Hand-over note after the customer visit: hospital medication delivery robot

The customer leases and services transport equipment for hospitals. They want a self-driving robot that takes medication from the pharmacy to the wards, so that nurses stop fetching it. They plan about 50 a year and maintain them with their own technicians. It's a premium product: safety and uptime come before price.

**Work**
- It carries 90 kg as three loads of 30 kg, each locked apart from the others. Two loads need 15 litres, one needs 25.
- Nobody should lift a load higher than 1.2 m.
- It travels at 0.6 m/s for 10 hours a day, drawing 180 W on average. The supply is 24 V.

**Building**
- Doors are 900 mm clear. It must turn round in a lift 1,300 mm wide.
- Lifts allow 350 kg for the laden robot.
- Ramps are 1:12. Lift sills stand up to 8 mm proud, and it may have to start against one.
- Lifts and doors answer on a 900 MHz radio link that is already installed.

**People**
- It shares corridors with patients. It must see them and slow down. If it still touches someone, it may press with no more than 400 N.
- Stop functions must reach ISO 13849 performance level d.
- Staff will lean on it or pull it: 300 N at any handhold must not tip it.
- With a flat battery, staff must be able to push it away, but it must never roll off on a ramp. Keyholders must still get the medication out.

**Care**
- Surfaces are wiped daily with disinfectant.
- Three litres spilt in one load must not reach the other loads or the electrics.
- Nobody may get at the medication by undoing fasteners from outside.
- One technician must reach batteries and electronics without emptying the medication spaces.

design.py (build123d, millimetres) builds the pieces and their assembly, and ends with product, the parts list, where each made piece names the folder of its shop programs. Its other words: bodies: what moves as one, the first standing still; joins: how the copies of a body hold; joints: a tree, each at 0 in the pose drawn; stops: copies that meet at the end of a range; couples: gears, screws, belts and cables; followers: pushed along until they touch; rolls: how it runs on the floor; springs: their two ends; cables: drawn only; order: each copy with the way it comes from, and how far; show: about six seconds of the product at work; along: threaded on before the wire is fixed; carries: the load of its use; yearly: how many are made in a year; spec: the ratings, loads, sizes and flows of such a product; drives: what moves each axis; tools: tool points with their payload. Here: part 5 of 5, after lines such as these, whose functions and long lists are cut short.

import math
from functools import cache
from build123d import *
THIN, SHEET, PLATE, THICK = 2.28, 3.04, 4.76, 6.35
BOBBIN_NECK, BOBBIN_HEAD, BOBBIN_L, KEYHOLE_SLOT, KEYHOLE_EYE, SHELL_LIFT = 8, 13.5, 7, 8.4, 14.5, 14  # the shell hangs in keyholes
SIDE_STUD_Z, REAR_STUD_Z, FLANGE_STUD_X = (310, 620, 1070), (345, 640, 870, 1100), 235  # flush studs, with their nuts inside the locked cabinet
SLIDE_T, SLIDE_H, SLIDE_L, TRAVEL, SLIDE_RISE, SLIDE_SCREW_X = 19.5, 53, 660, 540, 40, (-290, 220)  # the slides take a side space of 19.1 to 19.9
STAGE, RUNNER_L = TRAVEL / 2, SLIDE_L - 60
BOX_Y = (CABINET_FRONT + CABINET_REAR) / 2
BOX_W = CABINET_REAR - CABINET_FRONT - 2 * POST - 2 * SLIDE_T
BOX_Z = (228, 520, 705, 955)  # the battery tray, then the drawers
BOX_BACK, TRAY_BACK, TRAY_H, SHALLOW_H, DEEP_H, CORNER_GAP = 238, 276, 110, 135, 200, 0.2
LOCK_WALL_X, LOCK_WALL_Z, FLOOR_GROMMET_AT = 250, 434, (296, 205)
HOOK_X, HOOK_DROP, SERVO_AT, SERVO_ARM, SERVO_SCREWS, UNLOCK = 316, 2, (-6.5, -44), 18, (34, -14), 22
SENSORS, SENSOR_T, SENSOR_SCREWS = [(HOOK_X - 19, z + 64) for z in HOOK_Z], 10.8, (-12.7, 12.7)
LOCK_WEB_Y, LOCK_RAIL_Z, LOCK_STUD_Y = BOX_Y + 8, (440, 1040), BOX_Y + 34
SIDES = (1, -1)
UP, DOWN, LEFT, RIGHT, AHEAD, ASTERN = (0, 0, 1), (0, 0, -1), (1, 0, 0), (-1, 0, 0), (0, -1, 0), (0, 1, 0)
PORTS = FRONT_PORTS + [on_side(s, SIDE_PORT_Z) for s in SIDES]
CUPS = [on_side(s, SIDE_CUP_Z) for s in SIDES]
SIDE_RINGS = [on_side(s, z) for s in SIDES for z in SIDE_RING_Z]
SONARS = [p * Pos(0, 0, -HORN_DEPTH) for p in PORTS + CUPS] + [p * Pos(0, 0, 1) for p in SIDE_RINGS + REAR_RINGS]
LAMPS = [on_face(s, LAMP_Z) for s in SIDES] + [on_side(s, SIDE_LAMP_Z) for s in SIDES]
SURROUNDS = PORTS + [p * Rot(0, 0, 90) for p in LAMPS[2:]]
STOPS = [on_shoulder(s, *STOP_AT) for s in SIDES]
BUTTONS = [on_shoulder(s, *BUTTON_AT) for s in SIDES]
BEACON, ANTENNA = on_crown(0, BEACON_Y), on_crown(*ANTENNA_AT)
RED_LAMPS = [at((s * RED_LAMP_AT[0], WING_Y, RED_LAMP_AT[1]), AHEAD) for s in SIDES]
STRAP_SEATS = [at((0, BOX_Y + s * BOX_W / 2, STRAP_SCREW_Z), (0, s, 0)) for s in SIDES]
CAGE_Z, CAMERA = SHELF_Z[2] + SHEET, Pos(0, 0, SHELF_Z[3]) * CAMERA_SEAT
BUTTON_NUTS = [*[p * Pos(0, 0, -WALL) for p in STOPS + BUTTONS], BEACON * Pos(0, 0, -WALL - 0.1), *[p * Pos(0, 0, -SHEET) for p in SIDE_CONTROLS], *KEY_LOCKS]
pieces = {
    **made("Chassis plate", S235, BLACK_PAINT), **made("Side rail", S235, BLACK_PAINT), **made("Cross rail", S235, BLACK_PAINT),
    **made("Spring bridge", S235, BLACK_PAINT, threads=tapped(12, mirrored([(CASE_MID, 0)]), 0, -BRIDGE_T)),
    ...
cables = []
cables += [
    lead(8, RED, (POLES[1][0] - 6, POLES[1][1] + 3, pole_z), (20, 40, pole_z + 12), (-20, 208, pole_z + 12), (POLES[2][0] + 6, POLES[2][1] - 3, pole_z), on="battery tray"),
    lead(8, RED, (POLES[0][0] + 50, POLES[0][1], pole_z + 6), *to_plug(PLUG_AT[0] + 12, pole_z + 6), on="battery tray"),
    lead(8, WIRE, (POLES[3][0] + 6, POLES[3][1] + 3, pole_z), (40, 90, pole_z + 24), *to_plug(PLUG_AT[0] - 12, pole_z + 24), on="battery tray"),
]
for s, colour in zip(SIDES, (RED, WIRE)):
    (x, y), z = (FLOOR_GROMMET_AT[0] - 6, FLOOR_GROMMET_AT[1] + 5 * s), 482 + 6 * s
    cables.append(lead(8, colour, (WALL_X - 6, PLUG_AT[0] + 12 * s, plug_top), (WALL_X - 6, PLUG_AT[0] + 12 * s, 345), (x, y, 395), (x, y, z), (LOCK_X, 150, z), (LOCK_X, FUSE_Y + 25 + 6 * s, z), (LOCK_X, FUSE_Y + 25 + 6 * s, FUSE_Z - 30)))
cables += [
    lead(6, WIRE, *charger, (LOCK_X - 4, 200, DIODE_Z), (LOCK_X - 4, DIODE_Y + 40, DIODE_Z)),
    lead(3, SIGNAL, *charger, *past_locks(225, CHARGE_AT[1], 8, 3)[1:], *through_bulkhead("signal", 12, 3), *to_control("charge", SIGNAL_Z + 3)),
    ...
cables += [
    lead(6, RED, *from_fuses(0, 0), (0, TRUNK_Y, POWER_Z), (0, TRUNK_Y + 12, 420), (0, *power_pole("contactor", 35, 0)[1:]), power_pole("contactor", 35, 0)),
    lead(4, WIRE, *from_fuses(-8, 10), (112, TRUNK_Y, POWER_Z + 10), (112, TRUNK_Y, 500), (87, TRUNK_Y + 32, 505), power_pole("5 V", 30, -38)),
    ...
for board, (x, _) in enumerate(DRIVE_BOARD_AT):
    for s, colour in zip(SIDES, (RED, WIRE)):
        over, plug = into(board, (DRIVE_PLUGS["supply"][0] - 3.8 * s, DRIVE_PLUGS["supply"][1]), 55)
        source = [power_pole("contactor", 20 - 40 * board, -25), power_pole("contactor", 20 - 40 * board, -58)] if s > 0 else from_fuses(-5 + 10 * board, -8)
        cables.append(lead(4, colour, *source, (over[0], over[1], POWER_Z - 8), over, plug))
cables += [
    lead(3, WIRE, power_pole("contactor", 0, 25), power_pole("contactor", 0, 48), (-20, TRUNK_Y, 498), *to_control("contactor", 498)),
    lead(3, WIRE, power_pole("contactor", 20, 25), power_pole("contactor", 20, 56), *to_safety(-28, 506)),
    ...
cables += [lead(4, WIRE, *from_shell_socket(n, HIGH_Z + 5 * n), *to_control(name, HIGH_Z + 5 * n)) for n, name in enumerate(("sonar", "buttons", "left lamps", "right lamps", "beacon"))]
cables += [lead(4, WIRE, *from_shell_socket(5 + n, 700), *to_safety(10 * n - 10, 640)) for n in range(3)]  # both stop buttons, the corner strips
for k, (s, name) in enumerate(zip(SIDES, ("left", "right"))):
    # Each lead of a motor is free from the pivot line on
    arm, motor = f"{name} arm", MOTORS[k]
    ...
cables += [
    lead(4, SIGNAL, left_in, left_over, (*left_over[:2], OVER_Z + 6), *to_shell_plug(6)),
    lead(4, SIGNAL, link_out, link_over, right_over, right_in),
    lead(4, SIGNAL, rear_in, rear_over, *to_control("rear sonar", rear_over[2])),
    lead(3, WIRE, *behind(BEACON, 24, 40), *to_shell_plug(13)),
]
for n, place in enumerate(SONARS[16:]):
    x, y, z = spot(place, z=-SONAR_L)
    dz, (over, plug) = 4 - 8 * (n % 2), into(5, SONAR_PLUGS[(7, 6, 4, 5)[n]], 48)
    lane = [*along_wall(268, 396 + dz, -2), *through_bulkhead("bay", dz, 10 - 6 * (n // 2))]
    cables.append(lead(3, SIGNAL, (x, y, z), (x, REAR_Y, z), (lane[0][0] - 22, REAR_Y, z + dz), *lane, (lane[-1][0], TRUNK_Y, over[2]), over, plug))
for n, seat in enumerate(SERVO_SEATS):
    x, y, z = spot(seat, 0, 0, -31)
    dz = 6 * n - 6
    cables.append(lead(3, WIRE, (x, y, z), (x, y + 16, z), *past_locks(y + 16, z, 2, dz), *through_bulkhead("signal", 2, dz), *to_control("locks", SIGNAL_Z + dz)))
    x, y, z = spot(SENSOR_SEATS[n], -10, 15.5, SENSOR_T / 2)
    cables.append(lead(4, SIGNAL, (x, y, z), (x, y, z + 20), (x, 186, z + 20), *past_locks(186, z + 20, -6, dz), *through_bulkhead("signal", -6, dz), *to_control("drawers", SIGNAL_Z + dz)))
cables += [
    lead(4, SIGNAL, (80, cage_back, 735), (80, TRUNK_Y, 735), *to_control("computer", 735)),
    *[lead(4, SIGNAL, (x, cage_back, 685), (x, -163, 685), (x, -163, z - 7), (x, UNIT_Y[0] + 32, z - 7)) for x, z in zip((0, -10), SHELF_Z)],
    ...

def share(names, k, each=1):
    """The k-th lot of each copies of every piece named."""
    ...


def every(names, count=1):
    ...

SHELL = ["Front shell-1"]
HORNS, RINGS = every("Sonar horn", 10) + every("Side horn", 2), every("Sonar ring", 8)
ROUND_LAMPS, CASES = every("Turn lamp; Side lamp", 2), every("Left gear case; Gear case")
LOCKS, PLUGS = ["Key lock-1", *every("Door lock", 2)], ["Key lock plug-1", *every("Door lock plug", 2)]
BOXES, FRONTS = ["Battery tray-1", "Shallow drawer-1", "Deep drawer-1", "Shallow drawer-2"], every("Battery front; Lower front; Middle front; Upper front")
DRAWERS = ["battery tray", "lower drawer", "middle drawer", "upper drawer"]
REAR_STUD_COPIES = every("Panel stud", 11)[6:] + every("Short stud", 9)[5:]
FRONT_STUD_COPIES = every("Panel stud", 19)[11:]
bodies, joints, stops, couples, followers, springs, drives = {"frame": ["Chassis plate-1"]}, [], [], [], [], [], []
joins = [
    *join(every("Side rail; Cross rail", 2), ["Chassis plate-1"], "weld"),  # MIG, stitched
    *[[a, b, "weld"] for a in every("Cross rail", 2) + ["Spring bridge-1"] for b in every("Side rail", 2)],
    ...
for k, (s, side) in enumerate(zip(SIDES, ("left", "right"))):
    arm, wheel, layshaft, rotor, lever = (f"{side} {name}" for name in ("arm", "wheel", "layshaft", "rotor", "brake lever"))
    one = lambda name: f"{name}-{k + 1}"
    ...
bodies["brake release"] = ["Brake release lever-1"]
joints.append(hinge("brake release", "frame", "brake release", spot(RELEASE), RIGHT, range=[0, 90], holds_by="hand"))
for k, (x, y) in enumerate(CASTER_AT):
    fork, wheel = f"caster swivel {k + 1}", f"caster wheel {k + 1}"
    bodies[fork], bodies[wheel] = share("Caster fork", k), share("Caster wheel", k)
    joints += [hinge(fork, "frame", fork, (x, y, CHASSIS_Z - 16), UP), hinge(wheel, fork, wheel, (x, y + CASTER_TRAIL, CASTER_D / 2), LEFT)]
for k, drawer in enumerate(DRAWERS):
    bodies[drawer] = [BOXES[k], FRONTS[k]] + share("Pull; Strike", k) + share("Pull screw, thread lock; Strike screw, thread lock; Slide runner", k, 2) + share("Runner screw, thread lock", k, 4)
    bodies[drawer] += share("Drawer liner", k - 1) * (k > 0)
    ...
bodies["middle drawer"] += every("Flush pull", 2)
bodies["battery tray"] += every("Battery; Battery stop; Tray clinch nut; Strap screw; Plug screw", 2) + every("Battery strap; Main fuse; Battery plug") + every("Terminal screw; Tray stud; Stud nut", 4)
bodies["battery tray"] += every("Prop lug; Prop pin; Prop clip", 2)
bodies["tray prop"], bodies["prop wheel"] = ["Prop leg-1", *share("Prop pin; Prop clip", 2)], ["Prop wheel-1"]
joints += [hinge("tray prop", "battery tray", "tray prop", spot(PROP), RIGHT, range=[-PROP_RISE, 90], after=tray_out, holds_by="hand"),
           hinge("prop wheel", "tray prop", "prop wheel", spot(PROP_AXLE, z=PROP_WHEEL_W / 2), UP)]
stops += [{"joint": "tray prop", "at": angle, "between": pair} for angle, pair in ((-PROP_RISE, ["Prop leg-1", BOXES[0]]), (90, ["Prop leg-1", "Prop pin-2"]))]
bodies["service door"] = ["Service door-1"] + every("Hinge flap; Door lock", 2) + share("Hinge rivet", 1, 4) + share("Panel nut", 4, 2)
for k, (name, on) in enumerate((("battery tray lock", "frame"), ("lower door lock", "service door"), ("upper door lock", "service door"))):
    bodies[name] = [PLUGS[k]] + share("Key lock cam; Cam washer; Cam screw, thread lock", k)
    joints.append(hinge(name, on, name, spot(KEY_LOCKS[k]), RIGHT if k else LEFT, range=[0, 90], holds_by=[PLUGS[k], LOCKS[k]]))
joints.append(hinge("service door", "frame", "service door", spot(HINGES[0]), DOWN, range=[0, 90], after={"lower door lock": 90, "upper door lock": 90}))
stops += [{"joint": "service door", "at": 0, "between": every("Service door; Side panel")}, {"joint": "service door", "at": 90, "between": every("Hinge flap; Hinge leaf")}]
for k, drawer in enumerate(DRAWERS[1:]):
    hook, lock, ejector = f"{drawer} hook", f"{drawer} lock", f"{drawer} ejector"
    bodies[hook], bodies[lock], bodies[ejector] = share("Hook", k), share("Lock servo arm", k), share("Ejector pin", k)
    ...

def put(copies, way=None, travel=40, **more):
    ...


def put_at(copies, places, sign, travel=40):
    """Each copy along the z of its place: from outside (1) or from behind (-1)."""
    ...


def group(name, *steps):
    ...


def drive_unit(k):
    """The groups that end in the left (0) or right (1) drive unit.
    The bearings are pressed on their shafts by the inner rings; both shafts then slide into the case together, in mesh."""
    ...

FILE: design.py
def drawer_steps(k):
    more = [put(every("Flush pull", 2), RIGHT)] * (k == 2) + [put(share("Drawer liner", k - 1), UP, DEEP_H)] * (k > 0) + [
        put(["@prop"], UP, 130), put(every("Prop pin", 2), LEFT, 50), put(every("Prop clip", 2), UP, 60),
        put(every("Tray stud", 4), DOWN, 20), *put_at(every("Tray clinch nut", 2), STRAP_SEATS, -1, 10), put(every("Battery stop", 2), UP), put(every("Stud nut", 4), UP, 15),
        put(["Battery plug-1"], LEFT), put(every("Plug screw", 2), RIGHT, 15), put(every("Battery", 2), UP, 130), put(["Battery strap-1"], UP, 160), *put_at(every("Strap screw", 2), STRAP_SEATS, 1, 15),
        put(["Main fuse-1"], UP), put(every("Terminal screw", 4), UP, 20)] * (k == 0)
    over, light = (260, SHALLOW_H + 12, DEEP_H + 12, SHALLOW_H + 12)[k], SENSORS[0][1] - BOX_Z[1]
    lane, out = (LOCK_WEB_Y + SHEET + SENSOR_T / 2, [[0, 0, light - over], [30, 0, 0], [0, -40, 0], [0, 0, -49]]) if k else (50, [[0, 0, -110]])
    return [
        group(DRAWERS[k], put([BOXES[k]]), *[put(every("Prop lug", 2), UP, 110)] * (k == 0), put([FRONTS[k]], RIGHT), put(share("Pull", k), RIGHT), put(share("Pull screw, thread lock", k, 2), LEFT, 15),
              put(share("Strike", k), DOWN), put(share("Strike screw, thread lock", k, 2), UP, 15), *more),
        put([f"@{DRAWERS[k]}"], path=[[0, 0, -5.8], [-19, 0, 0], [0, 0, 5.8], [-660, 0, 0]]) if k else put([f"@{DRAWERS[k]}"], RIGHT, 680),
        *[put(share("Runner screw, thread lock", 4 * k + 2 * n + m), path=[[0, 20 * s, 0], [0, 0, over - SLIDE_RISE], [0, lane - BOX_Y + s * (BOX_W / 2 - 20), 0], [(BOX_BACK + LOCK_WALL_X) / 2 - x, 0, 0], *out, [140, 0, 0]])
          for n, s in enumerate(SIDES) for m, x in enumerate(SLIDE_SCREW_X)],
    ]


def board_steps(copies, first, way):
    return [put([c for n in range(len(copies)) for c in share(name, first + n, 4)] if name else copies, way, 15) for name in ("Board spacer", None, "Board screw")]


def bumper_groups(k):
    ahead = (0, -SIDES[k], 0)
    return [
        group(f"bumper frame {k + 1}", put(share("Bumper band", 2 * k)), put(share("Top web; Lower web", k), (0, SIDES[k], 0)), put(share("Bumper band", 2 * k + 1), ahead), put(share("Web clinch nut", k, 8), DOWN, 10)),
        group(f"bumper {k + 1}", put(share("Bumper", k)), *[put(share(name, k), (s * t, -s, 0)) for s in SIDES[k:k + 1] for name, t in (("Bumper strip", 1), ("Bumper strip mirrored", -1))],
              put(share("Bumper plate", k), ahead), put(share("Plate clamp", k, 2), UP, 15), put(share("Bumper plate screw", k, 2), UP, 25), put(share("Bumper plate nut; Junction box", k, 2), DOWN), put(share("Junction screw", k, 2), UP, 15),
              put([f"@bumper frame {k + 1}"], DOWN, 110), put(share("Bumper screw", k, 4), UP, 30), *[put(every("Bumper splice", 2), ASTERN, 110), put(every("Splice screw", 4), UP, 30)] * (k == 0)),
        put([f"@bumper {k + 1}"], ahead, 570),
    ]


def lock_steps(k):
    return [put([LOCKS[k], PLUGS[k]], LEFT), put(share("Panel nut", k + 7), RIGHT), *[put(share(name, k), RIGHT) for name in CAM_PIECES if k]]


CAM_PIECES = {"Key lock cam": 5, "Cam washer": 5, "Cam screw, thread lock": 12}  # how far each is drawn off its plug
SONAR_COPIES, NUT_COPIES, POST_NUTS, SHORT_NUTS = every("Sonar", 20), every("Panel nut", 7), every("Post nut, thread lock", 11), every("Short stud nut, thread lock", 9)
order = [
    put(["Chassis plate-1"]), put(every("Side rail", 2), UP), put(every("Cross rail", 2) + ["Spring bridge-1"], UP, 90), put(every("Rivet nut", 8), UP, 20), put(["Chassis grommet-1"], UP, 15),
    put(every("Spring adjuster", 2), DOWN, 110), put(every("Adjuster nut", 2), UP, 20), put(every("Spring; Buffer", 2), DOWN, 70),
    *drive_unit(0), put(["@drive 1"], DOWN, 120), *drive_unit(1), put(["@drive 2"], DOWN, 140), put(every("Bracket screw, thread lock", 8), UP, 20),
    put(every("Stop sleeve", 2), DOWN, 100), put(share("Buffer", 1, 2), DOWN, 20), put(every("Stop washer", 2), DOWN, 20), put(every("Stop screw", 2), DOWN, 120), put(every("Stop nut", 2), UP, 20),
    *[put(share("Caster plate; Caster fork; Caster wheel", k), DOWN) for k in range(4)], put(every("Caster screw", 16), DOWN, 25), put(every("Caster nut", 16), UP, 20),
    put(every("Rubber mount", 8), DOWN, 15), put(every("Mount nut", 8), UP, 15),
    *[put(share("Bumper switch; Bumper switch lever", k), DOWN) for k in range(2)], put(every("Switch screw", 4), DOWN, 50), put(every("Switch nut", 4), UP, 15),
    group("upper frame", put(["Deck-1"]), put(every("Post", 4), UP), put(["Lock wall-1"], RIGHT), put(every("Partition", 3), UP, 500), put(["Roof-1"], UP)),
    put(["@upper frame"], UP), put(every("Deck grommet", 2) + ["Floor grommet-1"], UP, 15), put(every("Deck screw, thread lock", 8), UP, 20),
    *[put(share("Slide rail; Slide middle; Slide runner", k), RIGHT, SLIDE_L + 20) for k in range(8)],
    *[put(every("Slide screw, thread lock", 16)[2 * n + m::4], path=[[0, 30 * s, 0], [40 * t, 0, 0]]) for n, s in enumerate(SIDES) for m, t in enumerate(SIDES)],
    group("loop", put(["Loop rail-1"]), put(every("Loop post", 4), DOWN, 20)),
    group("bulkhead", put(["Bulkhead-1"]), put(every("Bulkhead clinch nut", 6), ASTERN, 10), put(FRONT_STUD_COPIES, AHEAD)),
    put(["@bulkhead"], path=[[0, -35, 0], [0, 0, 100], [0, -260, 0]]), *[put(every("Post nut, thread lock", 19)[11 + n::2], path=[[0, 60, 0], [100 * s, 0, 0]]) for n, s in enumerate(SIDES)], put(every("Cable grommet", 3), AHEAD, 15),
    put(every("Fuse block; Charge diode"), LEFT), put(every("Fuse block screw", 4), RIGHT, 15),
    group("power panel", put(["Heat sink plate-1"]), put(every("Contactor; Safety relay; Converter 12 V; Converter 5 V"), AHEAD), put(every("Power screw", 8), AHEAD, 15), *board_steps(every("Drive board", 2), 0, AHEAD)),
    put(["@power panel"], AHEAD), put(every("Heat sink screw", 4), ASTERN, 15), *board_steps(["Control board-1"], 2, AHEAD), *board_steps(["Sonar board-3"], 5, AHEAD),
    group("left web", put(["Left web-1"]), put(["Shell socket-1"], RIGHT), put(every("Socket screw", 2), LEFT, 15)),
    put(["@left web"], AHEAD), put(["Right web-1"], AHEAD), put(every("Web screw", 6), AHEAD, 15),
    *[group(f"shelf {k + 1}", put(share("Shelf", k)), put(share("Strobe", k), DOWN), put(share("Strobe screw", k, 2), UP, 15)) for k in range(2)],
    group("shelf 3", put(["Shelf-3"]), put(["Card cage-1"], UP), put(share("Unit screw", 0, 4), DOWN, 15), put(["Fan-1"], UP), put(["Finger guard-1"], UP), put(every("Fan screw", 2), UP)),
    group("camera", put(["Camera bracket-1"]), *put_at(["Camera-1"], [CAMERA], -1), *put_at(every("Camera screw", 2), [CAMERA] * 2, 1, 15)),
    group("shelf 4", put(["Shelf-4"]), put(["Radio-1"], UP), put(share("Unit screw", 1, 4), DOWN, 15), put(["@camera"], DOWN), put(every("Camera bracket screw, thread lock", 2), DOWN, 10)),
    *[put([f"@shelf {k + 1}"], AHEAD, 160) for k in range(4)], put(share("Shelf screw", 0, 8), LEFT, 12), put(share("Shelf screw", 1, 8), RIGHT, 12),
    *bumper_groups(0), *bumper_groups(1), put(share("Splice screw", 1, 4), UP, 30), put(every("Mount screw, thread lock", 8), DOWN, 15),

    group("locks", put(["Lock rail-1"]), put(every("Hook pin; Hook stop", 3), AHEAD, 15), put(every("Hook nut", 6), ASTERN, 15), put(every("Drawer sensor", 3), ASTERN, 15), put(every("Sensor screw", 6), ASTERN, 20),
          *[put(share(names, k), AHEAD) for names in ("Lock servo; Lock servo arm", "Ejector; Ejector pin") for k in range(3)], put(every("Servo screw; Ejector screw", 6), AHEAD, 25),
          put(every("Hook", 3), AHEAD, 15), put(every("Hook spring", 3), AHEAD, 15), put(every("Hook clip", 3), UP, 10)),
    group("side panel", put(["Side panel-1"]), put(every("Panel stud", 6) + every("Short stud", 5), LEFT), put(["@locks"], RIGHT), put(["Battery socket-1"], RIGHT), put(SHORT_NUTS[:5], RIGHT, 15), *lock_steps(0),
          put(every("Key switch; Charge socket"), LEFT), put(NUT_COPIES[5:], RIGHT), put(every("Brake release; Brake release lever"), LEFT), put(every("Release screw", 2), RIGHT, 15)),
    put(["@side panel"], LEFT, 100), put(POST_NUTS[3:6], path=[[-8, 0, 0], [0, 100, 0]]),
    *[put([nut], path=[[-8, 0, 0], [0, 100, 0], [0, 0, 900 - z if z > LOCK_WALL_Z else 50], [100, 0, 0]]) for nut, z in zip(POST_NUTS, SIDE_STUD_Z)],
    group("rear panel", put(["Rear panel-1"]), put(REAR_STUD_COPIES, ASTERN), put(RINGS[4:], ASTERN), put(SONAR_COPIES[16:], AHEAD)),
    put(["@rear panel"], ASTERN), put(POST_NUTS[6:], path=[[0, -60, 0], [-700, 0, 0]]), put(SHORT_NUTS[5:], path=[[0, -60, 0], [0, 0, -30], [-700, 0, 0]]),
    put(["Cabinet top-1"], ASTERN, 450), put(["@loop"], UP, 220), put(every("Loop screw, thread lock", 4), DOWN, 20),
    group("prop", put(["Prop leg-1"]), put(["Prop wheel-1"], DOWN, 20), put(["Prop pin-3"], DOWN, 50), put(["Prop clip-3"], AHEAD, 15)),
    *[step for k in (3, 2, 1, 0) for step in drawer_steps(k)],
    *[put(share(name, 0), path=[[-off, 0, 0], [0, 0, 130], [0, -40, 0], [100, 0, 0]]) for name, off in CAM_PIECES.items()],
    group("carrier", put(["Board carrier-1"]), *board_steps(every("Sonar board", 2), 3, ASTERN)),
    group("shell", put(SHELL), put(["@carrier"], ASTERN), put(every("Shell block", 10), ASTERN), put(every("Block insert", 10), ASTERN, 15),
          put(every("Shell bobbin", 4), ASTERN, 15), put(every("Bobbin screw, thread lock", 4), ASTERN, 20), put(every("Window") + every("Slot window", 2), ASTERN),
          *put_at(every("Port surround", 12), SURROUNDS, -1, 15), *put_at(HORNS + RINGS[:4], PORTS + CUPS + SIDE_RINGS, 1, 60), *put_at(SONAR_COPIES[:16], SONARS, -1, 18),
          *put_at(every("Lamp grommet", 4), LAMPS, 1), *put_at(ROUND_LAMPS, LAMPS, 1), *[put(share("Stop button; Stop button head", k), Plane(STOPS[k]).z_dir, 60) for k in range(2)],
          *put_at(every("Shoulder button; Red lamp", 2) + every("Beacon; Antenna"), [*BUTTONS, *RED_LAMPS, BEACON, ANTENNA], 1),
          *put_at(NUT_COPIES[:5], BUTTON_NUTS, -1, 50), *put_at(every("Stem nut", 3), [*RED_LAMPS, ANTENNA], -1, 25),
          *[put(share("Corner strip", k), (s, -1, 0)) for k, s in enumerate(SIDES)], put(["Shell gasket-1"], ASTERN)),
    put(["@shell"], path=[[0, 0, SHELL_LIFT], [0, -14, 0], [0, 0, 18], [0, -300, 0]]), put(every("Shell screw", 2), path=[[0, 12, 0], [10, 0, 0], [0, 80, 0], [80, 0, 0]]),
    put(["Shell plug-1"], path=[[0, 45, 0], [0, 0, 300]]), put(every("Jack screw", 2), ASTERN, 50),
    group("console", put(["Console-1"]), put(["Keypad and display-1"], ASTERN), put(every("Keypad screw", 4), AHEAD, 15), put(["Speaker-1"], AHEAD),
          put(every("Speaker spring washer", 2), ASTERN, 15), put(every("Speaker screw", 2), ASTERN, 15)),
    put(["@console"], UP, 300), put(every("Console screw", 4), ASTERN, 15),
    group("door", put(["Service door-1"]), *lock_steps(1), *lock_steps(2), *[put(share("Hinge leaf; Hinge flap", k), LEFT) for k in range(2)], put(share("Hinge rivet", 1, 4), LEFT, 15)),
    put(["@door"], path=[[0, -14, 0], [50, 0, 0]]), put(every("Hinge rivet", 4), LEFT, 15),
]

product = {
    "name": "Hospital medication courier robot",
    "yearly": 50,
    "pieces": pieces, "bodies": bodies, "joins": joins, "joints": joints, "stops": stops, "couples": couples, "followers": followers,
    "springs": springs, "drives": drives, "cables": cables, "order": order,
    "rolls": {"along": list(AHEAD), "wheels": [["left wheel", "Tyre-1"], ["right wheel", "Tyre-2"], *[[f"caster wheel {n}", f"Caster wheel-{n}"] for n in (1, 2, 3, 4)]]},
    "tools": [{"on": "Deep drawer-1", "at": [0, BOX_Y, BOX_Z[2] + THIN], "payload_kg": 90}],  # 30 kg in each of the three drawers
    "carries": [{"on": [box], "newtons": 300} for box in BOXES[1:]],
    "show": [
        {"move": {"roll": 900}, "seconds": 1.5},
        *[{"move": dict.fromkeys(names, to), "seconds": seconds} for drawer in DRAWERS[:0:-1] for lock, stages in [([f"{drawer} lock"], [f"{drawer} front slide", f"{drawer} rear slide", drawer])]
          for names, to, seconds in ((lock, UNLOCK, 0.15), (stages, STAGE, 0.65), (stages, 0, 0.65), (lock, 0, 0.15))],
        {"move": {"roll": 1500}, "seconds": 1},
    ],
    "spec": {"size": [925, 785, 1640], "grams": 220000, "volts": 24, "watts": 180, "run_hours": 10},
}
